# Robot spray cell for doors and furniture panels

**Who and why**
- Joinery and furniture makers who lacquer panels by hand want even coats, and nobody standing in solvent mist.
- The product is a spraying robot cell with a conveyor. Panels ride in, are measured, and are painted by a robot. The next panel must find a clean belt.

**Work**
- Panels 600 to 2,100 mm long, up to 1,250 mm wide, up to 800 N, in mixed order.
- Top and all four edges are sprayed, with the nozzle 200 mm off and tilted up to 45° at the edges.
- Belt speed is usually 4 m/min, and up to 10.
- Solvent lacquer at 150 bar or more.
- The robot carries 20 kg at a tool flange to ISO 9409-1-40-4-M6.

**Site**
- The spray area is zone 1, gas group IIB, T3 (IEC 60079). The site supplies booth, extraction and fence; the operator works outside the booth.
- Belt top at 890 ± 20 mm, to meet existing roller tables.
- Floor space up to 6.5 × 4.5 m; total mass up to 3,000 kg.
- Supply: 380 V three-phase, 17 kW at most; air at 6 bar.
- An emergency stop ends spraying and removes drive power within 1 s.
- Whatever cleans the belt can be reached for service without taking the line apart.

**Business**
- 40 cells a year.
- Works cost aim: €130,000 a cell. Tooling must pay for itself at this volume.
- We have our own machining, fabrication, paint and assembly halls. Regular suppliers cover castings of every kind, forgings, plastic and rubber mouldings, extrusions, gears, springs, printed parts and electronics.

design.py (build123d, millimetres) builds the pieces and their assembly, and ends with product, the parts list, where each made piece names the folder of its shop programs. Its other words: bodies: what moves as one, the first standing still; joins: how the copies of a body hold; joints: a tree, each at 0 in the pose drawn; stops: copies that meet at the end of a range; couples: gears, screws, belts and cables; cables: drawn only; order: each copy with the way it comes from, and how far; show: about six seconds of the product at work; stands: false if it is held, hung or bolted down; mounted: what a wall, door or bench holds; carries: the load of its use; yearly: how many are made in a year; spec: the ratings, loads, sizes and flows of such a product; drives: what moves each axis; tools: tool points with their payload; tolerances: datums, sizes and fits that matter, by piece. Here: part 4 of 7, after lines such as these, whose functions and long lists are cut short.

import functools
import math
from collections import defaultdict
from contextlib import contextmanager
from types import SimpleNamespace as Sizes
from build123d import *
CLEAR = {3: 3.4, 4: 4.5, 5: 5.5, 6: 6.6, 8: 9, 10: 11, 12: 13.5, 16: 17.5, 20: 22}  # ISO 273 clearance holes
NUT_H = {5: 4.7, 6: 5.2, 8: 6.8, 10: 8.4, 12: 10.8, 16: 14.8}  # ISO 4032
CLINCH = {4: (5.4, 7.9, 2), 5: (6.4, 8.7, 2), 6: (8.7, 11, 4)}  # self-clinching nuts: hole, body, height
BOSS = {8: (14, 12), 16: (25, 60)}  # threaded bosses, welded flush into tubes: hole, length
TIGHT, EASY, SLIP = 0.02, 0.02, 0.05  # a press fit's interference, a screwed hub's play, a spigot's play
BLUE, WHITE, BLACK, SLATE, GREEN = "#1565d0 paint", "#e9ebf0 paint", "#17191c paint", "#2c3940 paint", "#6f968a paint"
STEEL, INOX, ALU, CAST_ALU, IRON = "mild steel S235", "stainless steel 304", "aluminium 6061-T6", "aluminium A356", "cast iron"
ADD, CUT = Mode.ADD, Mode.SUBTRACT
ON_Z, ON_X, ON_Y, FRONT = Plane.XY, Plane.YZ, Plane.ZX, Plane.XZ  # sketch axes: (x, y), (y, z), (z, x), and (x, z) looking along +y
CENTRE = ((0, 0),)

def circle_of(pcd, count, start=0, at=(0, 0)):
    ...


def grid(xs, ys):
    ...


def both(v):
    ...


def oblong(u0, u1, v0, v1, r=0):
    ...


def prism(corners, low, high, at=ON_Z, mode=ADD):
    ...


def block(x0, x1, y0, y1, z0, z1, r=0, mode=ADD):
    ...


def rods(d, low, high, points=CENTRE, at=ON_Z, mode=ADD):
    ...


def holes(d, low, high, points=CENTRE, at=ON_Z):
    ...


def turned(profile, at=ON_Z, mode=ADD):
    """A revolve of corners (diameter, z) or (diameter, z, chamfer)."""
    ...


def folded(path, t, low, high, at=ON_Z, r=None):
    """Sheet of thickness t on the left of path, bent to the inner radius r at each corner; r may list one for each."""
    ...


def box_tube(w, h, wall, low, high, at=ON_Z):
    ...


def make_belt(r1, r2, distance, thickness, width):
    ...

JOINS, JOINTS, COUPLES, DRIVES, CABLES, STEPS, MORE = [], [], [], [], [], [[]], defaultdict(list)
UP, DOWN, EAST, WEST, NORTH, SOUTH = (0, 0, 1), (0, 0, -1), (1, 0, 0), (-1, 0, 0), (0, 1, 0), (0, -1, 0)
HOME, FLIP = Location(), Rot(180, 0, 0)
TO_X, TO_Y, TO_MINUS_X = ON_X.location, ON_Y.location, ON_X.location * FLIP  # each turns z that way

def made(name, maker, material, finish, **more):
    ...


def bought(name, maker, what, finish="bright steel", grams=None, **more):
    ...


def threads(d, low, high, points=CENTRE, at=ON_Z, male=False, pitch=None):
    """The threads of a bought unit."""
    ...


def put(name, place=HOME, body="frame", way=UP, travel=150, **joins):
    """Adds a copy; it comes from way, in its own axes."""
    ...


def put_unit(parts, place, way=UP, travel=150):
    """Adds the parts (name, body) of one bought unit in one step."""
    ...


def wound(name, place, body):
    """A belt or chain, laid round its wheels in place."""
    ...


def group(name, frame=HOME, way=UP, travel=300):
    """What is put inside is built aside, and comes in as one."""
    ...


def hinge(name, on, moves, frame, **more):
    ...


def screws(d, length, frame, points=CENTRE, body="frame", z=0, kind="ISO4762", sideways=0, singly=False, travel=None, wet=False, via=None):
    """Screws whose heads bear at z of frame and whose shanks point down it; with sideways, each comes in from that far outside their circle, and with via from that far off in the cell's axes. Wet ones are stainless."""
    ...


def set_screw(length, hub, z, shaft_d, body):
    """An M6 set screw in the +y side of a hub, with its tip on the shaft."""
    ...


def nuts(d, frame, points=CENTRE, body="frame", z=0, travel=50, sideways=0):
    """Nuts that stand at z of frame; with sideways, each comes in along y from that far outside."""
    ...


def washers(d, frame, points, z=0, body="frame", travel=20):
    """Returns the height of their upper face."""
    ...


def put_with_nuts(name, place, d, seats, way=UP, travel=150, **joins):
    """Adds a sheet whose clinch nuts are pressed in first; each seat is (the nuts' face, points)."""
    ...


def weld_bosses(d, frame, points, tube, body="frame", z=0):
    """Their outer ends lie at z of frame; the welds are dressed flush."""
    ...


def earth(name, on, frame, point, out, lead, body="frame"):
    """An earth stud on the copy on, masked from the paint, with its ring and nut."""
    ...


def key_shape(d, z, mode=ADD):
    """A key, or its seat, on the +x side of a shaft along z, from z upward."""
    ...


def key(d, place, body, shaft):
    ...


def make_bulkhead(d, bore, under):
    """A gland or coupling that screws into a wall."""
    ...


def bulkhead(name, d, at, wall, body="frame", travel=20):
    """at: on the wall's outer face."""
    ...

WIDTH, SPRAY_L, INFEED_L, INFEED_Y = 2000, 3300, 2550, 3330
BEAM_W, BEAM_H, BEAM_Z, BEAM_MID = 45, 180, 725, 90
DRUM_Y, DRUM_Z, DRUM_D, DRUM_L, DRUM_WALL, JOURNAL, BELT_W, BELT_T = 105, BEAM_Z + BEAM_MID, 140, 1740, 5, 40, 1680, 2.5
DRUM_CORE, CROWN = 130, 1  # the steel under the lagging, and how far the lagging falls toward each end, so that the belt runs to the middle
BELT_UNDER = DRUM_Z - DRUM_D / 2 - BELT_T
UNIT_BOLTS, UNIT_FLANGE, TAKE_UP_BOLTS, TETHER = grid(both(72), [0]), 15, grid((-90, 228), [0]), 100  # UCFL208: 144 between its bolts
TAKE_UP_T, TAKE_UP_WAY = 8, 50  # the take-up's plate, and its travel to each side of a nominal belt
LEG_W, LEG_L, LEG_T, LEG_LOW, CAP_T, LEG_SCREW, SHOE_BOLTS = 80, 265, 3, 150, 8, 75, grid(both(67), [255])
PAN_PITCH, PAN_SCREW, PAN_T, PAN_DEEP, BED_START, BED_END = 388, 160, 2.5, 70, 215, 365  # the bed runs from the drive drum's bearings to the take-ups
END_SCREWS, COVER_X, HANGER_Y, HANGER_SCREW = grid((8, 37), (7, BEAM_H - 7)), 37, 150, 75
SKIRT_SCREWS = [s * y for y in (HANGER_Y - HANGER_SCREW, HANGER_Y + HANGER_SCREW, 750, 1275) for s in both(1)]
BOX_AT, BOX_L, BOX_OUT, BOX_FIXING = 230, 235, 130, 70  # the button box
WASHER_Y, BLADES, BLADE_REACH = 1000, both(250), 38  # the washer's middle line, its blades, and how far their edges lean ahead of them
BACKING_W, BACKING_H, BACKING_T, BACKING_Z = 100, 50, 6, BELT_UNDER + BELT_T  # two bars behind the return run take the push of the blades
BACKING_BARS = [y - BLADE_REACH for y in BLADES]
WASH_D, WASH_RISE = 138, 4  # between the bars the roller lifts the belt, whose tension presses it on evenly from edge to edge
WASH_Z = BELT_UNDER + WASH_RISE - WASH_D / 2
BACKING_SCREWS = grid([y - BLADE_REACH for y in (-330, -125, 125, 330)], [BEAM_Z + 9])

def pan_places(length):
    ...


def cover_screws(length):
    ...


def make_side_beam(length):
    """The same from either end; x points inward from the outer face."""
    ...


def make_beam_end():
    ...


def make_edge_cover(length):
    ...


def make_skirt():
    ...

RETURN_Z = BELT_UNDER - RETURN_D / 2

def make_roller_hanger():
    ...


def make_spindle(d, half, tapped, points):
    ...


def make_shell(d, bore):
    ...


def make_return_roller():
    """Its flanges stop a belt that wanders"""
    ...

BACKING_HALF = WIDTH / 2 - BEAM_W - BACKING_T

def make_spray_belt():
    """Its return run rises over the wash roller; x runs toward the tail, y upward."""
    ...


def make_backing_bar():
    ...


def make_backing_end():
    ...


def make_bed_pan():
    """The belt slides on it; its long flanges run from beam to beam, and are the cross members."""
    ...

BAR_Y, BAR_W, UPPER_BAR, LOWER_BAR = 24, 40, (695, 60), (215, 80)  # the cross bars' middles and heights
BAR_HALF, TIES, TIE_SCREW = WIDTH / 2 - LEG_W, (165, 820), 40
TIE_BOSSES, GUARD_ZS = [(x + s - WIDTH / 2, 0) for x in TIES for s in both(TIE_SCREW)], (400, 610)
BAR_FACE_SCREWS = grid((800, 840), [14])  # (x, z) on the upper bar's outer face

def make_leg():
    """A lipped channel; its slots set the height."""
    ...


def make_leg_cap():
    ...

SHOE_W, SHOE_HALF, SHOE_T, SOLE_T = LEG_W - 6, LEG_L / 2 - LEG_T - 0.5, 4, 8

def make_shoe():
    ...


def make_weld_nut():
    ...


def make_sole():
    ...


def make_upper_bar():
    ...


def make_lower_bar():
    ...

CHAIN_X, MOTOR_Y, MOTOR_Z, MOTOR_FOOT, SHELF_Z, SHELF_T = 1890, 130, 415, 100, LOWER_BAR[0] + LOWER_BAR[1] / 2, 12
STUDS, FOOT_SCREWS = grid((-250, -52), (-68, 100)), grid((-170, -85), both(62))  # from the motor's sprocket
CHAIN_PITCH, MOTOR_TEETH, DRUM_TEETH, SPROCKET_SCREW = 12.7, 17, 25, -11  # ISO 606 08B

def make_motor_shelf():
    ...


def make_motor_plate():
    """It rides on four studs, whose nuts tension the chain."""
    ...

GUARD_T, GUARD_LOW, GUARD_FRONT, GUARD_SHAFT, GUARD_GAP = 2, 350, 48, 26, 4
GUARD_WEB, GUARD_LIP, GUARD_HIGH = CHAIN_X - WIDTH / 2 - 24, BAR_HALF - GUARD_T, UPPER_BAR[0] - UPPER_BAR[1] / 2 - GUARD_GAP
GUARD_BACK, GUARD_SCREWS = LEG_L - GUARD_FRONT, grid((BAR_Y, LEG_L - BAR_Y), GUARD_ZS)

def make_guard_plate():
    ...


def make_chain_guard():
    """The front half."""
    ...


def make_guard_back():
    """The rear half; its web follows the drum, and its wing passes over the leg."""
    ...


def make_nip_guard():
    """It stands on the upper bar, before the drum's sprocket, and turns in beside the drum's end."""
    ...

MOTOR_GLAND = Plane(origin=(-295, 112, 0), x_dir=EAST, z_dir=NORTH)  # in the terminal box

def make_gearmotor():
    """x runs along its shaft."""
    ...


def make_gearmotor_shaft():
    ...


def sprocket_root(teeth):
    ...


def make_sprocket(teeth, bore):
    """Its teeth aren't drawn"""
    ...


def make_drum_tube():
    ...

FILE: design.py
def make_drum_lagging():
    """Vulcanised onto the welded drum, and ground true to its journals: straight in the middle third, tapered at the ends."""
    half = [(DRUM_CORE + SLIP, DRUM_L / 2), (DRUM_D - 2 * CROWN, DRUM_L / 2), (DRUM_D, DRUM_L / 6)]
    with BuildPart() as p:
        turned(half + [(d, -z) for d, z in half[::-1]])
    return p.part


def make_drum_disc():
    with BuildPart() as p:
        rods(DRUM_CORE - 2 * DRUM_WALL - 0.4, 0, 12)
        holes(JOURNAL + 0.3, 0, 12)
        holes(14, 0, 12, [(40, 0)])  # vent
    return p.part


SHAFT_HALF, DRUM_KEY_Z = WIDTH / 2 - BEAM_W - 5, CHAIN_X - WIDTH / 2 - 19


def make_drum_shaft():
    with BuildPart() as p:
        rods(JOURNAL, -SHAFT_HALF, SHAFT_HALF)
        key_shape(JOURNAL, DRUM_KEY_Z, CUT)
    return p.part


INSERT_D, INSERT_SCREW, UNIT_H = 52, 43, 36


def make_flange_unit():
    """UCFL208: 175 by 100."""
    with BuildPart() as p:
        prism([(-105, 0, 15.5), (0, -56.6, 50), (105, 0, 15.5), (0, 56.6, 50)], 0, UNIT_FLANGE)
        turned([(0, 0), (96, 0), (92, UNIT_H, 3), (0, UNIT_H)])
        holes(INSERT_D + 0.2, 0, UNIT_H)
        holes(16, 0, UNIT_FLANGE, UNIT_BOLTS)
    return p.part


def make_take_up():
    """Its fixing screws lie sunk under the slide's path. Frame, sliding housing and jack screw are drawn as one, with the belt tight"""
    t, bridge, screw = TAKE_UP_T, 66 + TAKE_UP_WAY, [(0, 23)]
    head = bridge + 26 + TAKE_UP_WAY
    with BuildPart() as p:
        block(-104, 244, -58, 58, 0, t, 4)
        block(-TAKE_UP_WAY - 22, TAKE_UP_WAY + 22, -22, 22, 0, t, 22, CUT)  # for the shaft's end
        for y in both(54):
            block(-104, bridge + 12, y - 4, y + 4, t, 22)
        block(-50, 62, -50, 50, t, UNIT_H, 18)
        block(bridge, bridge + 12, -50, 50, t, UNIT_H)
        rods(16, 60, head, screw, ON_X)
        for x in (bridge + 12, head):  # lock nut and head
            prism(circle_of(27, 6, at=screw[0]), x, x + 10, ON_X)
        holes(INSERT_D + 0.2, t, UNIT_H)
        with Locations(*[(u, v, t) for u, v in TAKE_UP_BOLTS]):
            CounterSinkHole(CLEAR[10] / 2, 11.2, t, 90)
    return p.part


ENCODER_D, ENCODER_SCREW, ENCODER_LOW, ENCODER_HIGH = 90, 58, 63, 88


def make_insert(low):
    with BuildPart() as p:
        turned([(JOURNAL, low, 0.5), (INSERT_D, low), (INSERT_D, 51, 0.5), (JOURNAL, 51, 0.5)])
        holes(6, 0, INSERT_D / 2, [(INSERT_SCREW, 0)], ON_Y)
    return p.part


def make_belt_encoder():
    """With the arm that keeps it from turning."""
    with BuildPart() as p:
        turned([(48.2, ENCODER_LOW), (ENCODER_D, ENCODER_LOW, 1), (ENCODER_D, ENCODER_HIGH, 2), (48.2, ENCODER_HIGH)])
        block(36, TETHER + 8, -8, 8, ENCODER_LOW, ENCODER_LOW + 2, 4)
        rods(12, 0, ENCODER_LOW, [(TETHER, 0)])
        holes(CLEAR[6], 0, ENCODER_LOW + 2, [(TETHER, 0)])
    return p.part


def make_belt_encoder_hub():
    bore, low, collar = JOURNAL + EASY, ENCODER_SCREW - 5, ENCODER_LOW - 0.2
    with BuildPart() as p:
        turned([(bore, low, 0.5), (56, low), (56, collar), (48, collar), (48, ENCODER_HIGH), (bore, ENCODER_HIGH, 0.5)])
        holes(6, 0, 28, [(ENCODER_SCREW, 0)], ON_Y)
    return p.part


BOX_LOW, BOX_BROW, BOX_HIGH = -70, 15, 55  # from the beam's middle
BOX_SLOPE = math.degrees(math.atan2(BOX_HIGH - BOX_BROW, BOX_OUT))
BOX_TOP_PLANE = Plane(origin=(-BOX_OUT / 2, 0, (BOX_BROW + BOX_HIGH) / 2), x_dir=NORTH, z_dir=(-math.sin(math.radians(BOX_SLOPE)), 0, math.cos(math.radians(BOX_SLOPE))))
BOX_BUTTONS, BOX_LID_SCREWS = grid((-65, 0, 65), both(26)), grid([22 - BOX_OUT], both(80))


def make_button_box():
    half = BOX_L / 2 - 2
    with BuildPart() as p:
        folded([(3 - BOX_OUT, -half), (0, -half), (0, half), (3 - BOX_OUT, half)], 2, BOX_LOW + 7, BOX_HIGH)
        folded([(6 - BOX_OUT, BOX_LOW + 2), (0, BOX_LOW + 2), (0, 0)], 2, 5 - half, half - 5, FRONT)
        prism(oblong(-200, 200, -200, 200), -3, 100, BOX_TOP_PLANE, CUT)
        block(-10, 1, -200, 200, BOX_HIGH - 10, 100, mode=CUT)
        holes(CLEAR[6], -2, 0, grid(both(BOX_FIXING), [0]), ON_X)
        holes(CLINCH[4][0], BOX_LOW, BOX_LOW + 4, BOX_LID_SCREWS)
        holes(16.4, BOX_LOW, BOX_LOW + 4, [(-45, 0)])
    return p.part


def make_button_cover():
    with BuildPart() as p:
        folded([(-1, BOX_HIGH - math.tan(math.radians(BOX_SLOPE))), (-BOX_OUT, BOX_BROW), (-BOX_OUT, BOX_LOW), (32 - BOX_OUT, BOX_LOW)], 2, -BOX_L / 2, BOX_L / 2, FRONT)
        holes(22.4, -2, 0, BOX_BUTTONS, BOX_TOP_PLANE)  # IEC 60947 buttons of 22
        holes(CLEAR[4], BOX_LOW, BOX_LOW + 2, BOX_LID_SCREWS)
    return p.part


def make_button(head, height):
    with BuildPart() as p:
        turned([(0, -38), (19, -38), (19, -12), (22, -12), (22, 0), (29, 0), (29, 7, 1), (22, 7), (22, height - 8), (head, height - 8), (head, height, 3), (0, height)])
    return p.part


for name, length in (("Spray", SPRAY_L), ("Infeed", INFEED_L)):
    made(f"{name} beam", functools.partial(make_side_beam, length), "aluminium 6063-T6", "aluminium")
    made(f"{name} edge cover", functools.partial(make_edge_cover, length), INOX, "stainless steel")
    bought(f"{name} belt", make_spray_belt if name == "Spray" else functools.partial(make_belt, DRUM_D / 2, DRUM_D / 2, length - 2 * DRUM_Y, BELT_T, BELT_W),
           f"endless conveyor belt {BELT_W} wide, for {length - 2 * DRUM_Y} between drums, "
           + ("solvent-proof" if name == "Spray" else "PVC on polyester"), "#f1f3f8 rubber" if name == "Spray" else "#0c7a58 rubber", material="rubber", flexible=True)
made("Beam end", make_beam_end, STEEL, SLATE)
made("Skirt", make_skirt, INOX, "stainless steel")
made("Roller hanger", make_roller_hanger, STEEL, WHITE)
made("Backing bar", make_backing_bar, INOX, "stainless steel")
made("Backing end", make_backing_end, INOX, "stainless steel")
made("Bed pan", make_bed_pan, "galvanised steel DX51D", "galvanised steel")
made("Leg", make_leg, STEEL, WHITE)
made("Leg cap", make_leg_cap, STEEL, WHITE)
made("Shoe", make_shoe, STEEL, SLATE)
made("Sole", make_sole, STEEL, SLATE)
made("Upper bar", make_upper_bar, STEEL, WHITE)
made("Lower bar", make_lower_bar, STEEL, WHITE)
made("Motor shelf", make_motor_shelf, STEEL, WHITE)
made("Motor plate", make_motor_plate, STEEL, BLACK)
made("Chain guard", make_chain_guard, STEEL, BLACK)
made("Guard plate", make_guard_plate, STEEL, BLACK)
made("Guard back", make_guard_back, STEEL, BLACK)
made("Nip guard", make_nip_guard, STEEL, BLACK)
made("Drum tube", make_drum_tube, STEEL, "bright steel")
made("Drum disc", make_drum_disc, STEEL, "bright steel")
made("Drum shaft", make_drum_shaft, STEEL, "bright steel")
made("Button box", make_button_box, STEEL, WHITE)
made("Button cover", make_button_cover, STEEL, WHITE)
GEARMOTOR, CHAIN_RUN = "helical geared motor 0.75 kW 380 V, 35 to 1, 170 N m, foot-mounted, keyed shaft 25, flameproof Ex db IIB T4, with thermistors for an inverter", math.hypot(MOTOR_Y - DRUM_Y, DRUM_Z - MOTOR_Z)
bought("Gearmotor", make_gearmotor, GEARMOTOR, "#7f9fb8 paint", 26000, material="aluminium", threads=threads(16, 0, -20, at=MOTOR_GLAND, pitch=1.5))
bought("Gearmotor shaft", make_gearmotor_shaft, GEARMOTOR, grams=340, material="steel C45")
for name, teeth, bore in (("Motor sprocket", MOTOR_TEETH, 25), ("Drum sprocket", DRUM_TEETH, JOURNAL)):
    bought(name, functools.partial(make_sprocket, teeth, bore), f"sprocket 08B, {teeth} teeth, bore {bore} with keyway", "blackened steel", material="steel C45",
           threads=threads(6, bore / 2 + 10, bore / 2, [(SPROCKET_SCREW, 0)], ON_Y))
bought("Chain", lambda: make_belt(sprocket_root(DRUM_TEETH), sprocket_root(MOTOR_TEETH), CHAIN_RUN, 9, 14), "roller chain 08B-1, 84 links", "blackened steel", 750, material="steel")  # drawn as a band
bought("Weld nut", make_weld_nut, "hexagon weld nut DIN 929 M10", SLATE, material=STEEL, threads=threads(10, 0, 8))
for name, maker, what, grams in (("Flange unit", make_flange_unit, "two-bolt flanged ball bearing unit, bore 40, bolts 144 apart", 1400), ("Take-up", make_take_up, f"take-up frame with ball bearing unit, bore 40, travel {2 * TAKE_UP_WAY}", 4600)):
    bought(name, maker, what, "#24383a paint", grams, material=IRON)
    bought(f"{name} ring", functools.partial(make_insert, 2 + TAKE_UP_T * (name == "Take-up")), what, material="bearing steel", threads=threads(6, INSERT_D / 2, JOURNAL / 2, [(INSERT_SCREW, 0)], ON_Y))
BELT_ENCODER, RETURN_ROLLER = f"hollow-shaft encoder {ENCODER_D}, bore {JOURNAL}, 2048 pulses, 24 V, Ex db IIB T4, with a potted lead", "flanged conveyor roller 89 x 1740 on ball bearings, spindle 20"
bought("Belt encoder", make_belt_encoder, BELT_ENCODER, "black plastic", 340)
bought("Belt encoder hub", make_belt_encoder_hub, BELT_ENCODER, material="stainless steel", threads=threads(6, 28, JOURNAL / 2, [(ENCODER_SCREW, 0)], ON_Y))
bought("Drum lagging", make_drum_lagging, "drum lagging 5 thick, NBR 70 Shore A, ground with a crown", "black rubber", material="rubber NBR")
bought("Return spindle", lambda: make_spindle(20, WIDTH / 2 - BEAM_W, 10, CENTRE), RETURN_ROLLER, material="steel",
       threads=[t for s in both(1) for t in threads(10, s * (WIDTH / 2 - BEAM_W), s * (WIDTH / 2 - BEAM_W - 22))])
bought("Return roller", make_return_roller, RETURN_ROLLER, "zinc steel", material="steel")
for name, what, finish, size in (("Stop button", "emergency stop button 22, two NC contacts, 24 V", "red plastic", (40, 30)), ("Push button", "push button 22, 24 V", "black plastic", (23, 16)),
                                 ("Red button", "push button 22, red, 24 V", "red plastic", (23, 16))):
    bought(name, functools.partial(make_button, *size), what + ", Ex db mb IIB T4, with potted leads", finish, 40, threads=threads(22, 0, -12, male=True, pitch=1.5))
bought("Lead gland", lambda: make_bulkhead(16, 9, 9), "cable gland M16 x 1.5", "black plastic", 8, threads=threads(16, 0, -9, male=True, pitch=1.5))


def end_frame(name, at, driven, tied=False):
    """Two legs and two bars, MIG-welded; y points into the conveyor."""
    sides = [at * Pos(s * WIDTH / 2, LEG_L / 2) * Rot(0, 0, 90 + 90 * s) for s in both(1)]
    with group(name, way=DOWN):
        legs = [put("Leg", sides[0])]
        bars = [put(bar, at * Pos(0, BAR_Y, z), way=EAST, travel=50, weld=legs[0]) for bar, (z, _) in (("Upper bar", UPPER_BAR), ("Lower bar", LOWER_BAR))]
        if driven:
            legs.append(put_with_nuts("Leg", sides[1], 6, [(TO_MINUS_X * Pos(0, 0, LEG_T - LEG_W), [(y, -z) for y, z in grid(both(LEG_L / 2 - BAR_Y), GUARD_ZS)])], WEST, 50, weld=bars))
        else:
            legs.append(put("Leg", sides[1], way=WEST, travel=50, weld=bars))
        for side, leg in zip(sides, legs):
            put("Leg cap", side, travel=50, weld=leg)
        if tied:
            weld_bosses(8, at * Pos(0, BAR_Y, SHELF_Z), TIE_BOSSES, bars[1])
        if driven:
            put("Motor shelf", at * Pos(CHAIN_X - WIDTH / 2, MOTOR_Y, SHELF_Z), travel=50, weld=bars[1])
            put("Nip guard", at, travel=20, weld=bars[0])
            earth(name, bars[1], at, (-700, BAR_Y + BAR_W / 2, LOWER_BAR[0]), NORTH, DOWN)
        screws(5, 10, at * Pos(0, BAR_Y, UPPER_BAR[0]) * FRONT.location, BAR_FACE_SCREWS, z=BAR_W / 2, kind="ISO7380")
    return sides


def drum(name, at, unit):
    """A welded drum with its bearing units; z runs along it, x into the conveyor."""
    parts, ends = Sizes(), [at * Rot(90 + 90 * s, 0, 0) * Pos(0, 0, BEAM_W - WIDTH / 2) for s in (-1, 1)]
    with group(name):
        parts.shaft = put("Drum shaft", at, name)
        discs = [put("Drum disc", end * Pos(0, 0, (WIDTH - DRUM_L) / 2 - BEAM_W + 8), name, DOWN, 150, weld=parts.shaft) for end in ends]
        tube = put("Drum tube", at, name, travel=DRUM_L + 120, weld=discs)
        parts.lagging = put("Drum lagging", at, name, travel=DRUM_L + 120, glue=tube)
        if unit == "Flange unit":
            key(JOURNAL, at * Pos(0, 0, DRUM_KEY_Z), name, parts.shaft)
            parts.sprocket = put("Drum sprocket", at * Pos(0, 0, CHAIN_X - WIDTH / 2), name, travel=100)
            set_screw(10, at, CHAIN_X - WIDTH / 2 + SPROCKET_SCREW, JOURNAL, name)
            put_unit([("Belt encoder", "frame"), ("Belt encoder hub", name)], ends[0], DOWN, 100)
            set_screw(8, ends[0], ENCODER_SCREW, JOURNAL, name)
        for end in ends:
            put_unit([(unit, "frame"), (f"{unit} ring", name)], end, DOWN, 60)
            set_screw(8, end, INSERT_SCREW, JOURNAL, name)
    for end in ends:
        if unit == "Take-up":
            screws(10, 25, end, TAKE_UP_BOLTS, z=TAKE_UP_T, kind="ISO10642", travel=50, via=(0, 0, 200))
        else:
            screws(12, 35, end, UNIT_BOLTS, z=washers(12, end, UNIT_BOLTS, UNIT_FLANGE), kind="ISO4017")
    if unit == "Flange unit":
        screws(6, 80, ends[0], [(TETHER, 0)], z=ENCODER_LOW + 2)
    hinge(name, "frame", name, at)
    return parts


def backing():
    """It lies inside the spray belt's loop, over the washer."""
    at = Pos(WIDTH / 2, WASHER_Y, 0)
    with group("backing", way=DOWN, travel=150):  # TIG-welded
        end = put("Backing end", at * Pos(-BACKING_HALF - BACKING_T / 2, 0, 0))
        bars = [put("Backing bar", at * Pos(0, y, BACKING_Z + BACKING_H / 2), way=EAST, travel=20, weld=end) for y in BACKING_BARS]
        put("Backing end", at * Pos(BACKING_HALF + BACKING_T / 2, 0, 0), way=EAST, travel=20, weld=bars)
    screws(8, 20, at * TO_X, BACKING_SCREWS, z=-BACKING_HALF, wet=True)
    screws(8, 20, at * TO_MINUS_X, [(y, -z) for y, z in BACKING_SCREWS], z=-BACKING_HALF, wet=True)

def conveyor(name, start, length):
    low, middle = name.lower(), Pos(WIDTH / 2, start + length / 2, 0)
    beams = [middle * Rot(0, 0, angle) * Pos(-WIDTH / 2, 0, BEAM_Z) for angle in (0, 180)]
    head, tail = (middle * Rot(0, 0, angle) * Pos(0, -length / 2) for angle in (0, 180))
    legs = end_frame(f"{low} head frame", head, True, name == "Spray")
    for beam in beams:
        put(f"{name} beam", beam)
    legs += end_frame(f"{low} tail frame", tail, False)
    for k, side in enumerate(legs, 1):
        screws(8, 20, side * Pos(0, 0, BEAM_Z - CAP_T) * FLIP, grid([BEAM_W / 2], both(LEG_SCREW)))
        with group(f"{low} shoe {k}", way=DOWN):
            shoe = put("Shoe", side)
            put("Sole", side, way=DOWN, travel=30, weld=shoe)
            for y, z in SHOE_BOLTS:
                put("Weld nut", side * TO_X * Pos(y, z, LEG_T + SHOE_T), travel=20, weld=shoe)
        outside = side * TO_X * Rot(0, 180, 0)
        screws(10, 20, outside, SHOE_BOLTS, z=washers(10, outside, SHOE_BOLTS))
    driven = drum(f"{low} drum", head * Pos(0, DRUM_Y, DRUM_Z) * TO_X, "Flange unit")
    idler = drum(f"{low} tail drum", tail * Pos(0, DRUM_Y, DRUM_Z) * TO_X, "Take-up")
    for k, y in enumerate(pan_places(length)):
        put("Bed pan", middle * Pos(0, y, DRUM_Z))
        for s in both(1):
            screws(8, 16, middle * Pos(0, y, DRUM_Z) * Rot(0, 0, 90 + 90 * s) * TO_X, grid(both(PAN_SCREW), [0]), z=BEAM_W + PAN_T - WIDTH / 2, **({} if k else dict(travel=150, via=(0, 0, -250))))
    if name == "Spray":
        backing()
    belt = wound(f"{name} belt", head * Pos(0, DRUM_Y, DRUM_Z) * TO_X, "frame")
    COUPLES.append({"follows": f"{low} tail drum", "drive": f"{low} drum", "between": [idler.lagging, driven.lagging], "belt": belt})
    roller_at, skirt = middle * Pos(0, HANGER_Y, RETURN_Z) * TO_X, 1.5 * (length == SPRAY_L)
    for beam, s in zip(beams, (1, -1)):
        hanger = beam * Pos(0, s * HANGER_Y, -skirt)
        if skirt:
            put("Skirt", beam, way=DOWN, travel=50)
            screws(8, 16, beam * FLIP, grid([BEAM_W / 2], [y for y in SKIRT_SCREWS if abs(y + s * HANGER_Y) != HANGER_SCREW]), z=skirt)
        put("Roller hanger", hanger, way=DOWN, travel=50)
        screws(8, 16, hanger * FLIP, grid([BEAM_W / 2], both(HANGER_SCREW)), z=3)
        for y in both(length / 4):
            put(f"{name} edge cover", beam * Pos(0, y), travel=50)
            screws(5, 10, beam * Pos(0, y), cover_screws(length), z=BEAM_H + 1.5, kind="ISO7380")
        for at in (beam * Pos(0, -length / 2) * FRONT.location, beam * Pos(BEAM_W, length / 2) * Rot(0, 0, 180) * FRONT.location):
            put("Beam end", at, travel=20)
            screws(6, 16, at, END_SCREWS, z=5)
    put_unit([("Return spindle", "frame"), ("Return roller", f"{low} return roller")], roller_at, SOUTH, 250)
    for end in (roller_at, roller_at * FLIP):
        screws(10, 20, end, z=WIDTH / 2 - BEAM_W + 3, kind="ISO4017")
    hinge(f"{low} return roller", "frame", f"{low} return roller", roller_at)
    motor_at = head * Pos(CHAIN_X - WIDTH / 2, MOTOR_Y, MOTOR_Z)
    plate = motor_at * Pos(0, 0, -MOTOR_FOOT - SHELF_T)
    screws(12, 90, motor_at * Pos(0, 0, SHELF_Z - MOTOR_Z) * FLIP, [(x, -y) for x, y in STUDS], kind="ISO4017")
    nuts(12, plate, STUDS, z=-NUT_H[12], travel=60)
    with group(f"{low} gearmotor", travel=60):
        put("Motor plate", plate)
        case, shaft = put_unit([("Gearmotor", "frame"), ("Gearmotor shaft", f"{low} motor")], motor_at)
        screws(10, 25, motor_at, FOOT_SCREWS, z=14 - MOTOR_FOOT, kind="ISO4017")
        put("Flameproof gland", motor_at * MOTOR_GLAND.location, travel=20)
        sprocket = put("Motor sprocket", motor_at * TO_X, f"{low} motor", travel=50)
        set_screw(10, motor_at * TO_X, SPROCKET_SCREW, 25, f"{low} motor")
    nuts(12, plate, STUDS, z=SHELF_T, travel=32, sideways=250)
    slant = math.degrees(math.atan2(MOTOR_Z - DRUM_Z, MOTOR_Y - DRUM_Y))
    chain = wound("Chain", head * Pos(CHAIN_X - WIDTH / 2, DRUM_Y, DRUM_Z) * TO_X * Rot(0, 0, slant), "frame")
    for piece, way in (("Guard plate", NORTH), ("Guard back", NORTH), ("Chain guard", SOUTH)):
        put(piece, head, way=way, travel=260)
    for points, y in ((GUARD_SCREWS[:2], -100), (GUARD_SCREWS[2:], 100)):
        screws(6, 12, head * TO_MINUS_X, [(u, -z) for u, z in points], z=GUARD_T - GUARD_LIP, via=(0, y, 0))
    hinge(f"{low} motor", "frame", f"{low} motor", motor_at * TO_X * Pos(0, 0, -45))
    COUPLES.append({"follows": f"{low} motor", "drive": f"{low} drum", "between": [sprocket, driven.sprocket], "belt": chain})
    DRIVES.append({"joint": f"{low} drum", "by": [case, shaft], "rated": 240, "peak": 400, "speed": 160})


def button_box():
    at = Pos(0, BOX_AT, DRUM_Z)
    with group("button box", way=WEST):
        put_with_nuts("Button box", at, 4, [(Pos(0, 0, BOX_LOW + 4), BOX_LID_SCREWS)])
        bulkhead("Lead gland", 16, at * Pos(-45, 0, BOX_LOW + 2) * FLIP, 2)
    screws(6, 12, at * TO_X * FLIP, grid(both(BOX_FIXING), [0]), z=2)
    with group("button cover", way=WEST):
        put("Button cover", at)
        for k, point in enumerate(BOX_BUTTONS):
            bulkhead("Push button" if k < 5 else "Stop button", 22, at * BOX_TOP_PLANE.location * Pos(*point), 2)
    screws(4, 8, at * Pos(0, 0, BOX_LOW) * FLIP, BOX_LID_SCREWS)


# ================================================================ belt washer: origin on the floor under the conveyor's near side, on the washer's middle line
WASHER = Pos(0, WASHER_Y, 0)
RAIL_Y, RAIL_W, RAIL_H, RAIL_Z, RAIL_FROM, RAIL_TO, RAIL_FEET, RAIL_TIES = 570, 80, 90, 145, -665, 1990, (-660, 1900), (150, 1750)
RAIL_TOP, PULL_OUT, LIFT = RAIL_Z + RAIL_H / 2, 380, 100
WHEEL_D, WHEEL_X, STOP_L, LATCH_X = 80, (60, 1680), 60, -80
TAB_W, PULL_STOP_T, RAIL_STOP_X = 50, 8, WHEEL_X[1] + (WHEEL_D + STOP_L) / 2
PULL_STOP_X = LATCH_X - PULL_OUT - (TAB_W + STOP_L) / 2
PULL_STOP_SCREWS = grid([0], (PULL_STOP_X - 16, PULL_STOP_X + 16))
RAIL_BOSSES = grid([0], [x + TIE_SCREW for x in TIES])
# A safety switch on the first spacer locks the carriage at home until the head is down, and lets lift, roller and pumps run only while it is locked
SPACER_W, LOCK_Y, LOCK_X, LOCK_W, TONGUE_T = 60, -200, (20, 195), 42, 3
LOCK_Z, LOCK_SCREWS = RAIL_Z + SPACER_W / 2 + 32, grid(both(14), [LOCK_Y])


def make_rail():
    with BuildPart() as p:
        box_tube(RAIL_W, RAIL_H, 5, RAIL_FROM - RAIL_H, RAIL_TO, ON_X)
        prism([(RAIL_FROM - 60, -60), (RAIL_FROM + 60, 60), (RAIL_FROM - 120, 60), (RAIL_FROM - 120, -60)], -50, 50, FRONT, CUT)
        holes(16, -RAIL_H / 2, 5 - RAIL_H / 2, grid(RAIL_FEET, [0]))
        holes(13, RAIL_H / 2 - 5, RAIL_H / 2, [(LATCH_X, 0)])
        holes(BOSS[8][0], -RAIL_W / 2, 5 - RAIL_W / 2, RAIL_BOSSES, ON_Y)
        holes(BOSS[8][0], RAIL_W / 2 - 5, RAIL_W / 2, PULL_STOP_SCREWS, ON_Y)
    return p.part


def make_rail_spacer():
    with BuildPart() as p:
        box_tube(SPACER_W, SPACER_W, 3, RAIL_W / 2 - RAIL_Y, RAIL_Y - RAIL_W / 2, ON_Y)
        holes(7, -SPACER_W / 2, 3 - SPACER_W / 2)  # vent
        holes(5, SPACER_W / 2 - 3, SPACER_W / 2, LOCK_SCREWS)
    return p.part


def make_carriage_lock():
    """Its bolt isn't drawn"""
    low = RAIL_Z + SPACER_W / 2
    with BuildPart() as p:
        block(*LOCK_X, LOCK_Y - LOCK_W / 2, LOCK_Y + LOCK_W / 2, low, low + LOCK_W, 3)
        block(LOCK_X[0], LOCK_X[0] + 34, LOCK_Y - 12, LOCK_Y + 12, LOCK_Z - 2, LOCK_Z + TONGUE_T + 2, mode=CUT)
        holes(CLEAR[5], low, low + LOCK_W, [(RAIL_TIES[0] + x, y) for x, y in LOCK_SCREWS])
    return p.part


def make_lock_tongue():
    x = CAR_FRONT + CAR_H
    with BuildPart() as p:
        folded([(x, LOCK_Z + 14), (x, LOCK_Z), (LOCK_X[0] + 28, LOCK_Z)], TONGUE_T, -LOCK_Y - 9, -LOCK_Y + 9, FRONT)
        block(x, x + TONGUE_T, LOCK_Y - 20, LOCK_Y + 20, LOCK_Z + 14, LOCK_Z + 30)
        block(LOCK_X[0] + 12, LOCK_X[0] + 22, LOCK_Y - 5, LOCK_Y + 5, LOCK_Z, LOCK_Z + TONGUE_T, mode=CUT)
        holes(CLEAR[5], x, x + TONGUE_T, TONGUE_SCREWS, ON_X)
    return p.part


def make_rail_stop():
    with BuildPart() as p:
        block(-STOP_L / 2, STOP_L / 2, -15, 15, 0, 45)
    return p.part


def make_pull_stop():
    """The latch's tab meets it. With its two screws out, the carriage rolls off the rails' end onto a trolley, for cleaning and for new blades"""
    with BuildPart() as p:
        prism(oblong(-18, RAIL_H / 2 + 28, PULL_STOP_X - STOP_L / 2, PULL_STOP_X + STOP_L / 2), RAIL_W / 2, RAIL_W / 2 + PULL_STOP_T, ON_Y)
        holes(CLEAR[8], RAIL_W / 2, RAIL_W / 2 + PULL_STOP_T, PULL_STOP_SCREWS, ON_Y)
    return p.part


def make_levelling_foot():
    with BuildPart() as p:
        turned([(0, 0), (80, 0), (80, 5, 2), (34, 14), (24, 22), (16, 22), (16, 135, 1.5), (0, 135)])
    return p.part


def make_tie_bracket():
    with BuildPart() as p:
        folded([(4, 68), (4, 0), (BAR_Y + 28, 0)], 4, -80, 80, ON_X)
        prism([(-81, 14), (-55, 69), (-81, 69)], -10, 0, FRONT, CUT)
        holes(CLEAR[8], 0, 4, grid(both(TIE_SCREW), [BAR_Y]))
    return p.part


RAIL_FACE = WASHER_Y - RAIL_Y - RAIL_W / 2


def make_rail_tie():
    """It keeps the rails square to the conveyor; its slot leaves their height to the feet."""
    with BuildPart() as p:
        folded([(RAIL_FACE, RAIL_Z - SHELF_Z - 25), (RAIL_FACE, 10), (14, 10)], 6, -25, 25, ON_X, 7)
        holes(CLEAR[8], 4, 10, [(0, BAR_Y)])
        prism(oblong(RAIL_Z - SHELF_Z - 12.5, RAIL_Z - SHELF_Z + 12.5, *both(CLEAR[8] / 2), CLEAR[8] / 2), RAIL_FACE - 6, RAIL_FACE, ON_Y, CUT)
    return p.part


CAR_Z, CAR_H, CAR_Y, CAR_FRONT, CAR_END, CAR_HALF, SIDE_W = 258, 120, 515, -140, 2000, 525, 60
CAR_TOP, WHEEL_Z, LIFT_X, SEAT_T = CAR_Z + CAR_H / 2, RAIL_TOP + WHEEL_D / 2, 50, 20
SEAT_TOP = CAR_TOP - 10  # the cylinders' seats lie between the carriage's sides
TRAY_SCREWS, SHELF_SCREWS, POST_SCREWS = grid((-400, 0, 400), [CAR_Z + 25]), grid([-60], (-20, 215, 450)), grid((-100, -60), [-440])
TONGUE_SCREWS = [(LOCK_Y + y, LOCK_Z + 22) for y in both(12)]
CYLINDER_SCREWS, WHEEL_BOSSES, WHEEL_THREAD = grid(both(24), both(30)), grid([WHEEL_Z - CAR_Z], WHEEL_X), 24


def make_carriage_front():
    with BuildPart() as p:
        box_tube(CAR_H, CAR_H, 4, -CAR_HALF, CAR_HALF, Plane(origin=(CAR_FRONT + CAR_H / 2, 0, CAR_Z), x_dir=UP, z_dir=NORTH))
        holes(BOSS[8][0], CAR_FRONT, CAR_FRONT + 4, TRAY_SCREWS, ON_X)
        holes(BOSS[8][0], CAR_TOP - 4, CAR_TOP, SHELF_SCREWS + POST_SCREWS)
        holes(5, CAR_FRONT + CAR_H - 4, CAR_FRONT + CAR_H, TONGUE_SCREWS, ON_X)
    return p.part


def make_carriage_cap():
    with BuildPart() as p:
        block(2 - CAR_H / 2, CAR_H / 2 - 2, 2 - CAR_H / 2, CAR_H / 2 - 2, 0, 3, 6)
        holes(7, 0, 3, grid(both(18), [0]))
    return p.part


def make_carriage_side():
    with BuildPart() as p:
        box_tube(SIDE_W, CAR_H, 5, CAR_FRONT + CAR_H, CAR_END, ON_X)
        for s in both(1):
            holes(BOSS[16][0], s * (SIDE_W / 2 - 5), s * SIDE_W / 2, WHEEL_BOSSES, ON_Y)
    return p.part


def make_cylinder_seat():
    with BuildPart() as p:
        block(-45, 45, *both(CAR_Y - SIDE_W), 0, SEAT_T)
        holes(CLEAR[10], 0, SEAT_T, CYLINDER_SCREWS)
    return p.part


def make_latch_tab():
    with BuildPart() as p:
        block(*both(TAB_W / 2), CAR_HALF + 3, RAIL_Y + RAIL_W / 2 + PULL_STOP_T + 3, 0, 10, 3)
        holes(12.5, 0, 10, [(0, RAIL_Y)])
    return p.part


def make_latch_pin():
    with BuildPart() as p:
        turned([(0, -45), (12, -45, 2), (12, 0), (20, 0), (14, 14), (32, 24), (32, 38, 6), (0, 38)])
    return p.part


WHEEL_L, WHEEL_FLANGE = 56, WHEEL_D + 28
RAIL_IN, GUIDE_PLAY = RAIL_Y - RAIL_W / 2 - CAR_Y, 0.5  # the rails' inner faces, from the carriage's sides
GUIDE_WHEEL_L = RAIL_IN + RAIL_W + 8


def make_wheel_stud(length):
    with BuildPart() as p:
        turned([(0, -WHEEL_THREAD), (16, -WHEEL_THREAD, 1), (16, 0), (30, 0), (30, 4), (20, 4), (20, length), (30, length), (30, length + 3, 1), (0, length + 3)])
    return p.part


def make_carriage_wheel():
    """It floats on the near rail: its flange runs 5 clear, for both frames are as welded."""
    flange, end = RAIL_IN - 5, WHEEL_L - 0.3
    with BuildPart() as p:
        turned([(20.1, 4.3), (WHEEL_FLANGE, 4.3), (WHEEL_FLANGE, flange, 1), (WHEEL_D, flange), (WHEEL_D, end, 2), (20.1, end)])
    return p.part


def make_guide_wheel():
    """Its two flanges straddle the far rail, which alone guides the carriage"""
    near, far, end = RAIL_IN - GUIDE_PLAY, RAIL_IN + RAIL_W + GUIDE_PLAY, GUIDE_WHEEL_L - 0.3
    with BuildPart() as p:
        turned([(20.1, 4.3), (WHEEL_FLANGE, 4.3), (WHEEL_FLANGE, near, 2), (WHEEL_D, near), (WHEEL_D, far), (WHEEL_FLANGE, far, 2), (WHEEL_FLANGE, end), (20.1, end)])
    return p.part


TRAY_X, TRAY_HALF, TRAY_Z, TRAY_TOP, TRAY_PORT = -645, 490, 135, 330, (390, 172)
SUCTION_AT = (-360, -432, TRAY_Z + 2)


def make_drip_tray():
    """It catches the scraped paint."""
    with BuildPart() as p:
        folded([(TRAY_X, TRAY_Z + 25), (TRAY_X, TRAY_Z), (CAR_FRONT, TRAY_Z), (CAR_FRONT, TRAY_TOP)], 2, 2 - TRAY_HALF, TRAY_HALF - 2, FRONT)
        holes(CLEAR[8], CAR_FRONT - 2, CAR_FRONT, TRAY_SCREWS, ON_X)
        holes(25.4, CAR_FRONT - 2, CAR_FRONT, [TRAY_PORT], ON_X)
    return p.part


def make_tray_side():
    with BuildPart() as p:
        prism([(TRAY_X, TRAY_Z, 4), (CAR_FRONT, TRAY_Z, 4), (CAR_FRONT, TRAY_TOP - 40), (TRAY_X, TRAY_Z + 25)], -1, 1, FRONT)
    return p.part


def make_suction_foot():
    """It draws the tray down to 3 above its floor, through the gaps in its rim"""
    with BuildPart() as p:
        turned([(0, 0), (70, 0), (70, 30, 3), (0, 30)])
        rods(19, -60, 0, [(0, 16)], ON_X)
        holes(64, 0, 27)
        holes(15, -60, 0, [(0, 16)], ON_X)
        block(-40, 40, -15, 15, 0, 3, mode=CUT)
        block(-15, 15, -40, 40, 0, 3, mode=CUT)
    return p.part


PUMP_X, PUMP_YS, PUMP_Z, PUMP_SCREWS = -300, (40, 400), 500, grid(both(60), both(70))


def make_pump_shelf():
    with BuildPart() as p:
        folded([(-35, CAR_TOP + 4), (-110, CAR_TOP + 4), (-110, PUMP_Z), (PUMP_X - 85, PUMP_Z)], 4, -500, 60, FRONT, 5)
        holes(CLEAR[8], CAR_TOP, CAR_TOP + 4, SHELF_SCREWS)
        holes(CLEAR[8], PUMP_Z - 4, PUMP_Z, [(PUMP_X + u, y + v) for y in PUMP_YS for u, v in PUMP_SCREWS])
    return p.part


def make_diaphragm_pump():
    """Two chambers on one air valve, between the suction and delivery manifolds."""
    middle = [(130, 0)]
    with BuildPart() as p:
        for s in both(1):
            turned([(0, s * 40), (150, s * 40), (150, s * 56), (176, s * 56, 2), (176, s * 74, 2), (146, s * 74), (70, s * 112, 6), (0, s * 112)], Plane(origin=(0, 0, 130), x_dir=UP, z_dir=NORTH))
            rods(40, 20, 240, [(0, s * 100)])
            rods(12, s * 52, s * 80, circle_of(160, 8, 22.5, *middle), ON_Y)
            block(-72, 72, s * 70 - 13, s * 70 + 13, 0, 8, 4)
        block(-55, 50, -42, 42, 85, 175, 12)
        rods(32, -100, -50, [(0, 140)], ON_X)  # muffler
        rods(36, -124, 124, grid((22, 240), [0]), ON_Y)
        rods(32, -70, 0, [(0, 26)], ON_X)
        rods(28, 240, 280)  # the plugged upper port
        rods(28, 0, 45, [(0, 240)], ON_X)
        holes(CLEAR[8], 0, 8, PUMP_SCREWS)
    return p.part


REGULATOR_SCREWS, VALVE_POST_T = grid(both(34), [0]), 6


def make_valve_post():
    with BuildPart() as p:
        folded([(-520, 610), (-520, CAR_TOP), (-420, CAR_TOP)], VALVE_POST_T, -135, -25, ON_X, 7)
        holes(CLEAR[8], CAR_TOP, CAR_TOP + VALVE_POST_T, POST_SCREWS)
        holes(6, 520 - VALVE_POST_T, 520, [(u - 80, z) for u, _ in REGULATOR_SCREWS for z in (440, 570)], FRONT)
    return p.part


def make_regulator():
    """Shut-off valve, filter, regulator and gauge; z points out of the wall, y upward."""
    with BuildPart() as p:
        block(-42, 42, -10, 10, 0, 4, 3)
        block(-25, 25, -22, 22, 4, 56, 6)
        rods(42, -95, -22, [(30, 0)], ON_Y)
        rods(34, 22, 62, [(30, 0)], ON_Y)
        rods(40, 56, 74)
        holes(CLEAR[6], 0, 4, REGULATOR_SCREWS)
    return p.part


def make_lift_valve():
    with BuildPart() as p:
        block(-42, 42, -26, 26, 0, 6, 3)
        for y in (-17, 0, 17):
            block(-26, 26, y - 7.5, y + 7.5, 6, 62, 2)
        holes(CLEAR[6], 0, 6, REGULATOR_SCREWS)
    return p.part


TANK_L, TANK_W, TANK_H, TANK_PORT, TANK_VALVE_Z = 600, 150, 220, 240, 22
PAINT_TANK = (1050, -447, CAR_TOP)  # for the scraped paint
SOLVENT_TANK = (470, CAR_Y - SIDE_W - TANK_W / 2, CAR_Z - CAR_H / 2)  # lower than the wash pan, which runs back into it


def make_tank_shell():
    with BuildPart() as p:
        folded([(-TANK_L / 2, TANK_H), (-TANK_L / 2, 0), (TANK_L / 2, 0), (TANK_L / 2, TANK_H)], 2, 2 - TANK_W / 2, TANK_W / 2 - 2, FRONT)
        holes(25.4, -TANK_L / 2, 2 - TANK_L / 2, [(0, TANK_VALVE_Z)], ON_X)  # for the drain valve
    return p.part


def make_tank_side():
    with BuildPart() as p:
        prism([(-TANK_L / 2, 0, 4), (TANK_L / 2, 0, 4), (TANK_L / 2, TANK_H), (-TANK_L / 2, TANK_H)], -1, 1, FRONT)
    return p.part


def make_tank_lid():
    x, y = TANK_L / 2 + 4.5, TANK_W / 2 + 4.5
    with BuildPart() as p:
        folded([(x, -18), (x, 2), (-x, 2), (-x, -18)], 2, 5 - y, y - 5, FRONT)
        folded([(y, -18), (y, 2), (-y, 2), (-y, -18)], 2, 5 - x, x - 5, ON_X)
        holes(25, 0, 2, grid(both(TANK_PORT), [0]))  # for the hose; the other one vents
    return p.part


def make_tank_valve():
    """Its lever is drawn fast"""
    with BuildPart() as p:
        turned([(0, -9), (25, -9), (25, 0), (32, 0), (32, 45, 2), (14, 45), (14, 70, 1), (0, 70)])
        rods(10, 0, 24, [(24, 0)], ON_Y)
        block(-6, 6, 24, 27, 16, 66)
        holes(10, -9, 70)
    return p.part


# ---------------------------------------------------------------- the lifted head: scraper, wet roller and squeegee
CYLINDER_H, CYLINDER_FLOOR, PISTON_H, STROKE = 160, 27, 15, 110  # stroke is left over when the cheeks meet the backing bars, which so set the blades to the belt
FINGER_GAP, PISTON_PLATE = 32, 15  # what stays open over a lowered cylinder (ISO 13854 asks 25)
HEAD_Z = SEAT_TOP + CYLINDER_H + FINGER_GAP + LIFT + PISTON_PLATE
CHEEK_X, CHEEK_T, BLADE_BAR_Z, BLADE_BAR_H = 100, 6, 680, 60
BLADE_T, BLADE_BITE, BLADE_SPRING, CLAMP_T = 0.4, 0.3, 4, 3  # the belt bends each blade down by BLADE_SPRING, four times as far as the bars bow apart
HEAD_HALF, BLADE_FACE = WIDTH / 2 - CHEEK_X - CHEEK_T, 10 + BLADE_T
SPINDLE_END, LEAD_THREAD, LEAD_CLIP = 56, 16, (120, 660)
LOCK_PORT, PORT_D, PORT_PITCH = (24, 25), 13.16, 1.337  # the cylinder's lower port, G1/4
SENSOR_ZS = [CYLINDER_FLOOR + PISTON_H / 2 + z for z in (0, LIFT)]
SPINDLE_SCREWS, BAR_SCREWS, PAN_SCREWS, BLADE_SCREWS = grid(both(20), [0]), grid([0], both(20)), grid((-72, 180), [HEAD_Z + 26]), grid(range(-750, 751, 300), [BLADE_BAR_Z + 18])
GUTTER_Y, GUTTER_SCREW, PAN_FLOOR, PAN_TOP, ROLLER_DIP = BLADES[0] - 20, 78, HEAD_Z - 17, HEAD_Z + 34, 12
PAN_PATH = [(-86, PAN_TOP), (-86, PAN_FLOOR), (20, PAN_FLOOR), (100, PAN_FLOOR + 26), (300, PAN_FLOOR + 34), (300, PAN_TOP)]  # a trough under the roller, and an apron under the squeegee
PAN_BENDS, GUTTER_BEND, GUTTER_LIP_BEND = (2, 10, 10, 5), 8, 5  # inner radii, wide enough to be wiped clean
PAN_FEED, STANDPIPE = (200, -64), (SOLVENT_TANK[0] + TANK_PORT, -64)


def make_lift_cylinder():
    with BuildPart() as p:
        block(-39, 39, -81, 81, 0, CYLINDER_H, 6)
        holes(63, CYLINDER_FLOOR, CYLINDER_FLOOR + STROKE + PISTON_H)
        holes(20.1, CYLINDER_FLOOR, CYLINDER_H)
        holes(25.1, 5, CYLINDER_H, grid([0], both(60)))
        holes(10, 0, 22, CYLINDER_SCREWS)
        holes(PORT_D, 81 - 11, 81, [LOCK_PORT], FRONT)
        holes(4, 39 - 7, 39, grid([-25], SENSOR_ZS), ON_X)
    return p.part


def make_check_valve():
    """It lets air out only while its pilot has air; z points out of the port."""
    with BuildPart() as p:
        rods(PORT_D, -9, 0)
        prism(circle_of(20, 6), 0, 6)
        rods(20, 6, 34)
        rods(13, 0, 26, [(0, 18)], ON_X)
        rods(10, 34, 44)
    return p.part


def make_cylinder_switch():
    with BuildPart() as p:
        block(-26, 6, -5, 5, 0, 7, 2)
        holes(CLEAR[4], 0, 7)
    return p.part


def make_lift_piston():
    top = HEAD_Z - SEAT_TOP
    with BuildPart() as p:
        block(-35, 35, -79, 79, top - PISTON_PLATE, top, 5)
        rods(20, CYLINDER_FLOOR + LIFT, top - PISTON_PLATE)
        rods(62.8, CYLINDER_FLOOR + LIFT, CYLINDER_FLOOR + LIFT + PISTON_H)
        rods(25, LIFT + 10, top - PISTON_PLATE, grid([0], both(60)))
        holes(10, top - PISTON_PLATE, top, CYLINDER_SCREWS)
    return p.part


def make_head_cheek():
    with BuildPart() as p:
        folded([(15, HEAD_Z), (CHEEK_X + CHEEK_T, HEAD_Z), (CHEEK_X + CHEEK_T, BACKING_Z)], CHEEK_T, -370, 370, FRONT, 7)
        holes(CLEAR[10], HEAD_Z, HEAD_Z + CHEEK_T, [(LIFT_X + u, v) for u, v in CYLINDER_SCREWS])
        holes(6, HEAD_Z, HEAD_Z + CHEEK_T, grid([LIFT_X], [s * GUTTER_Y + y for s in both(1) for y in both(GUTTER_SCREW)]))
        holes(CLEAR[8], CHEEK_X, CHEEK_X + CHEEK_T, [(u, WASH_Z) for u, _ in SPINDLE_SCREWS] + [(y, BLADE_BAR_Z + v) for y in BLADES for _, v in BAR_SCREWS], ON_X)
        holes(6, CHEEK_X, CHEEK_X + CHEEK_T, [(s * y, z) for y, z in PAN_SCREWS for s in both(1)], ON_X)
        holes(CLEAR[LEAD_THREAD], CHEEK_X, CHEEK_X + CHEEK_T, [(0, WASH_Z)], ON_X)  # the drum motor's gland screws into its spindle here
        holes(5, CHEEK_X, CHEEK_X + CHEEK_T, [LEAD_CLIP], ON_X)
    return p.part


def make_wash_spindle():
    """The lead goes in at its middle, on the side away from the solvent."""
    with BuildPart() as p:
        rods(42, *both(HEAD_HALF))
        for s in both(1):
            rods(SPINDLE_END, s * (DRUM_L / 2 + 1), s * HEAD_HALF)
            holes(8, s * (HEAD_HALF - 20), s * HEAD_HALF, SPINDLE_SCREWS)
        holes(LEAD_THREAD, -HEAD_HALF, 14 - HEAD_HALF)
    return p.part


def make_lead_clip():
    """A rubber-lined P-clip; the lead runs along x, beside the screw."""
    with BuildPart() as p:
        block(-6, 6, -6, 14, 0, 1.5, 1)
        rods(13, -6, 6, [(14, 6.5)], ON_X)
        holes(9, -6, 6, [(14, 6.5)], ON_X)
        holes(CLEAR[5], 0, 1.5)
    return p.part


def make_wash_pan():
    """It holds 3.8 litres up to the standpipe's rim, a fifth of what the tank holds."""
    with BuildPart() as p:
        folded(PAN_PATH, 2, 2 - HEAD_HALF, HEAD_HALF - 2, ON_X, PAN_BENDS)
        holes(25.4, PAN_FLOOR, PAN_FLOOR + 2, [(x - WIDTH / 2, y) for x, y in (PAN_FEED, STANDPIPE)])
    return p.part


def make_pan_end():
    with BuildPart() as p:
        prism([PAN_PATH[0], *[(*corner, r + wall) for corner, r, wall in zip(PAN_PATH[1:], PAN_BENDS, (2, 2, 0, 2))], PAN_PATH[-1]], -1, 1, ON_X)
        holes(CLEAR[6], -1, 1, PAN_SCREWS, ON_X)
    return p.part


def make_standpipe():
    """Its rim sets the roller's dip; the small hole empties the pan when the pump stops."""
    rim = WASH_Z - WASH_D / 2 + ROLLER_DIP - PAN_FLOOR - 2
    with BuildPart() as p:
        prism(circle_of(34, 6), 0, 6)
        turned([(0, -34), (19, -34, 1), (19, -10), (25, -10), (25, rim), (0, rim)])
        turned([(0, -34), (16, -34), (16, -8), (22, -2), (22, rim), (0, rim)], mode=CUT)
        holes(3, 0, 20, [(2, 0)], ON_Y)
    return p.part


def make_blade_bar():
    with BuildPart() as p:
        block(-HEAD_HALF, HEAD_HALF, -10, 10, BLADE_BAR_Z - BLADE_BAR_H / 2, BLADE_BAR_Z + BLADE_BAR_H / 2)
        for s in both(1):
            holes(8, s * (HEAD_HALF - 20), s * HEAD_HALF, [(0, BLADE_BAR_Z + v) for _, v in BAR_SCREWS], ON_X)
        holes(6, -10, 10, BLADE_SCREWS, FRONT)
    return p.part


def make_blade():
    """A leaf spring whose lip leans against the belt's run; it is drawn as fitted, with its edge a little into the belt. Its slots set it level and take up the wear."""
    top, half, lean = BELT_UNDER + BLADE_BITE, BELT_W / 2 + 10, BLADE_REACH - 10
    with BuildPart() as p:
        folded([(-10, BLADE_BAR_Z), (-10, top - lean), (-BLADE_REACH, top)], BLADE_T, -half, half, ON_X, 5 * BLADE_T)
        for x, z in BLADE_SCREWS:
            prism(oblong(x - CLEAR[6] / 2, x + CLEAR[6] / 2, z - 9, z + 5, CLEAR[6] / 2), 10, BLADE_FACE, FRONT, CUT)
    return p.part


def make_blade_clamp():
    with BuildPart() as p:
        prism(oblong(-BELT_W / 2 - 10, BELT_W / 2 + 10, BLADE_BAR_Z, BLADE_BAR_Z + BLADE_BAR_H / 2, 3), BLADE_FACE, BLADE_FACE + CLAMP_T, FRONT)
        holes(CLEAR[6], BLADE_FACE, BLADE_FACE + CLAMP_T, BLADE_SCREWS, FRONT)
    return p.part


GUTTER_LIP, GUTTER_Z, GUTTER_L, GUTTER_SPOUT, GUTTER_FALL = -290, 500, 2280, 150, 1.5
GUTTER_FLOOR = Pos(GUTTER_LIP, 0, GUTTER_Z) * Rot(0, -GUTTER_FALL, 0)


def make_gutter():
    """Its floor falls toward the tray, and leads the scraped paint out over it."""
    back, front, bend = GUTTER_LIP + GUTTER_L - 8, GUTTER_LIP - GUTTER_SPOUT + 2, HEAD_Z - 2 - GUTTER_LIP_BEND
    with BuildPart() as p:
        folded([(-65, 130), (-65, 0), (65, 0), (65, 130)], 2, -GUTTER_SPOUT, GUTTER_L, Plane(GUTTER_FLOOR * TO_X), GUTTER_BEND)
        prism([(-GUTTER_SPOUT, 99), (0, 15), (0, -1), (-GUTTER_SPOUT, -1)], -100, 100, Plane(GUTTER_FLOOR * FRONT.location), CUT)
        block(front - 20, back + 20, -100, 100, bend, bend + 100, mode=CUT)
        folded([(-90, HEAD_Z - 2), (-65, HEAD_Z - 2), (-65, bend - 3)], 2, front, back, ON_X, GUTTER_LIP_BEND)
        folded([(65, bend - 3), (65, HEAD_Z - 2), (90, HEAD_Z - 2)], 2, front, back, ON_X, GUTTER_LIP_BEND)
        holes(CLEAR[6], HEAD_Z - 2, HEAD_Z, grid((LIFT_X, WIDTH - LIFT_X), both(GUTTER_SCREW)))
    return p.part


def make_gutter_end():
    with BuildPart() as p:
        prism([(-65, 0, GUTTER_BEND + 2), (65, 0, GUTTER_BEND + 2), (65, 50), (-65, 50)], GUTTER_L, GUTTER_L + 2, ON_X)
    return p.part


for name, maker, material, finish in (
        ("Rail", make_rail, STEEL, WHITE), ("Rail spacer", make_rail_spacer, STEEL, WHITE), ("Rail stop", make_rail_stop, STEEL, WHITE), ("Tie bracket", make_tie_bracket, STEEL, WHITE),
        ("Rail tie", make_rail_tie, STEEL, BLACK), ("Carriage front", make_carriage_front, STEEL, WHITE), ("Carriage cap", make_carriage_cap, STEEL, WHITE), ("Carriage side", make_carriage_side, STEEL, WHITE),
        ("Cylinder seat", make_cylinder_seat, STEEL, WHITE), ("Latch tab", make_latch_tab, STEEL, WHITE), ("Drip tray", make_drip_tray, INOX, "stainless steel"), ("Pump shelf", make_pump_shelf, INOX, "stainless steel"),
        ("Valve post", make_valve_post, STEEL, BLACK), ("Tank shell", make_tank_shell, INOX, WHITE), ("Tank side", make_tank_side, INOX, WHITE), ("Tank lid", make_tank_lid, INOX, WHITE),
        ("Head cheek", make_head_cheek, STEEL, BLACK), ("Wash pan", make_wash_pan, INOX, "stainless steel"), ("Blade bar", make_blade_bar, INOX, "stainless steel"),
        ("Blade clamp", make_blade_clamp, INOX, "stainless steel"), ("Gutter", make_gutter, INOX, "stainless steel"), ("Gutter end", make_gutter_end, INOX, "stainless steel"),
        ("Pan end", make_pan_end, INOX, "stainless steel"), ("Tray side", make_tray_side, INOX, "stainless steel"), ("Pull stop", make_pull_stop, STEEL, WHITE)):
    made(name, maker, material, finish)
TRACK_ROLLER, LIFT_CYLINDER = "flanged track roller 80 on a stud M16", f"guided air cylinder with magnetic piston and lengthened rods, bore 63, stroke {STROKE}, 6 bar"
DRUM_MOTOR = "flameproof drum motor 138 x 1740, Ex db IIB T4, 0.37 kW 380 V, 70 N m, with thermistors for an inverter, FKM seals, hard-chromed shell"
bought("Levelling foot", make_levelling_foot, "levelling foot 80, stud M16", "zinc steel", material="steel", threads=threads(16, 22, 135, male=True))
bought("Latch pin", make_latch_pin, "locating pin 12 x 45 with knob", "stainless steel", material=INOX)
for stud, wheel, maker, length, what in (("Wheel stud", "Carriage wheel", make_carriage_wheel, WHEEL_L, TRACK_ROLLER), ("Guide stud", "Guide wheel", make_guide_wheel, GUIDE_WHEEL_L, "double-" + TRACK_ROLLER)):
    bought(stud, functools.partial(make_wheel_stud, length), what, material="steel", threads=threads(16, 0, -WHEEL_THREAD, male=True))
    bought(wheel, maker, what, "blackened steel", material="steel")

bought("Hose coupling", lambda: make_bulkhead(25, 16, 8), "tank coupling M25 x 1.5 for a 19 hose", "stainless steel", material=INOX, threads=threads(25, 0, -8, male=True, pitch=1.5))
bought("Standpipe", make_standpipe, "overflow standpipe M25 x 1.5 with drain hole, for a 19 hose", "stainless steel", material=INOX, threads=threads(25, 0, -10, male=True, pitch=1.5))
bought("Tank valve", make_tank_valve, "ball valve with tank connector M25 x 1.5 and hose tail, PTFE seats", "stainless steel", material=INOX, threads=threads(25, 0, -9, male=True, pitch=1.5))
bought("Suction foot", make_suction_foot, "low-level suction foot 70 for a 19 hose", "stainless steel", material=INOX)
bought("Diaphragm pump", make_diaphragm_pump, "air-driven double diaphragm pump 1/2, 50 l/min", "aluminium", 5500, material="aluminium")
bought("Air regulator", make_regulator, "filter regulator G1/4 with gauge and lockable shut-off, 10 bar", "dark grey aluminium", 420)
bought("Washer valves", make_lift_valve, "Ex manifold of three solenoid valves with flow controls and four sensor inputs, 24 V 1 W: 5/3 with open centre for the lift, 3/2 for each pump", "aluminium", 380)
bought("Lift cylinder", make_lift_cylinder, LIFT_CYLINDER, "anodised aluminium", 3900, material="aluminium",
       threads=threads(10, 0, 22, CYLINDER_SCREWS) + threads(PORT_D, 81, 81 - 11, [LOCK_PORT], FRONT, pitch=PORT_PITCH) + threads(4, 39, 39 - 7, grid([-25], SENSOR_ZS), ON_X))
bought("Check valve", make_check_valve, "pilot-operated check valve G1/4 for a 6 tube, 10 bar", "nickel", 70, material="brass", threads=threads(PORT_D, 0, -9, male=True, pitch=PORT_PITCH))
bought("Cylinder switch", make_cylinder_switch, "magnetic cylinder switch 24 V, Ex mb", "black plastic", 10)
bought("Flameproof gland", lambda: make_bulkhead(LEAD_THREAD, 9, 16), "flameproof cable gland M16 x 1.5, Ex db, long thread", "nickel", 60, material="brass", threads=threads(LEAD_THREAD, 0, -16, male=True, pitch=1.5))
bought("Lead clip", make_lead_clip, "rubber-lined P-clip 9", "stainless steel", 6)
bought("Carriage lock", make_carriage_lock, "guard-locking safety switch, Ex, locked by spring and released by 24 V 7 W, two NC contacts, 1300 N", "red plastic", 480)
bought("Lock tongue", make_lock_tongue, "angled actuator for a guard-locking safety switch", "stainless steel", material=INOX)
bought("Lift piston", make_lift_piston, LIFT_CYLINDER, grams=2800, material="steel", threads=threads(10, HEAD_Z - SEAT_TOP, HEAD_Z - SEAT_TOP - PISTON_PLATE, CYLINDER_SCREWS))
bought("Wash roller spindle", make_wash_spindle, DRUM_MOTOR, grams=21000, material="steel",
       threads=[t for s in both(1) for t in threads(8, s * HEAD_HALF, s * (HEAD_HALF - 20), SPINDLE_SCREWS)] + threads(LEAD_THREAD, -HEAD_HALF, 14 - HEAD_HALF, pitch=1.5))
bought("Wash roller", lambda: make_shell(WASH_D, 42.2), DRUM_MOTOR, "chrome", material="steel")
bought("Blade", make_blade, f"doctor blade of spring strip {BLADE_T}, folded and punched, with a lapped edge that stands {BLADE_SPRING} higher when free", "stainless steel", material="stainless spring steel 301", flexible=True)


def levelling_feet(name, places, under):
    """Feet with their lock nuts, in the threads of a wall whose underside is at the height under."""
    for k, at in enumerate(places, 1):
        with group(f"{name} foot {k}", way=DOWN, travel=100):
            put("Levelling foot", at)
            nuts(16, at, z=under - NUT_H[16], travel=100)
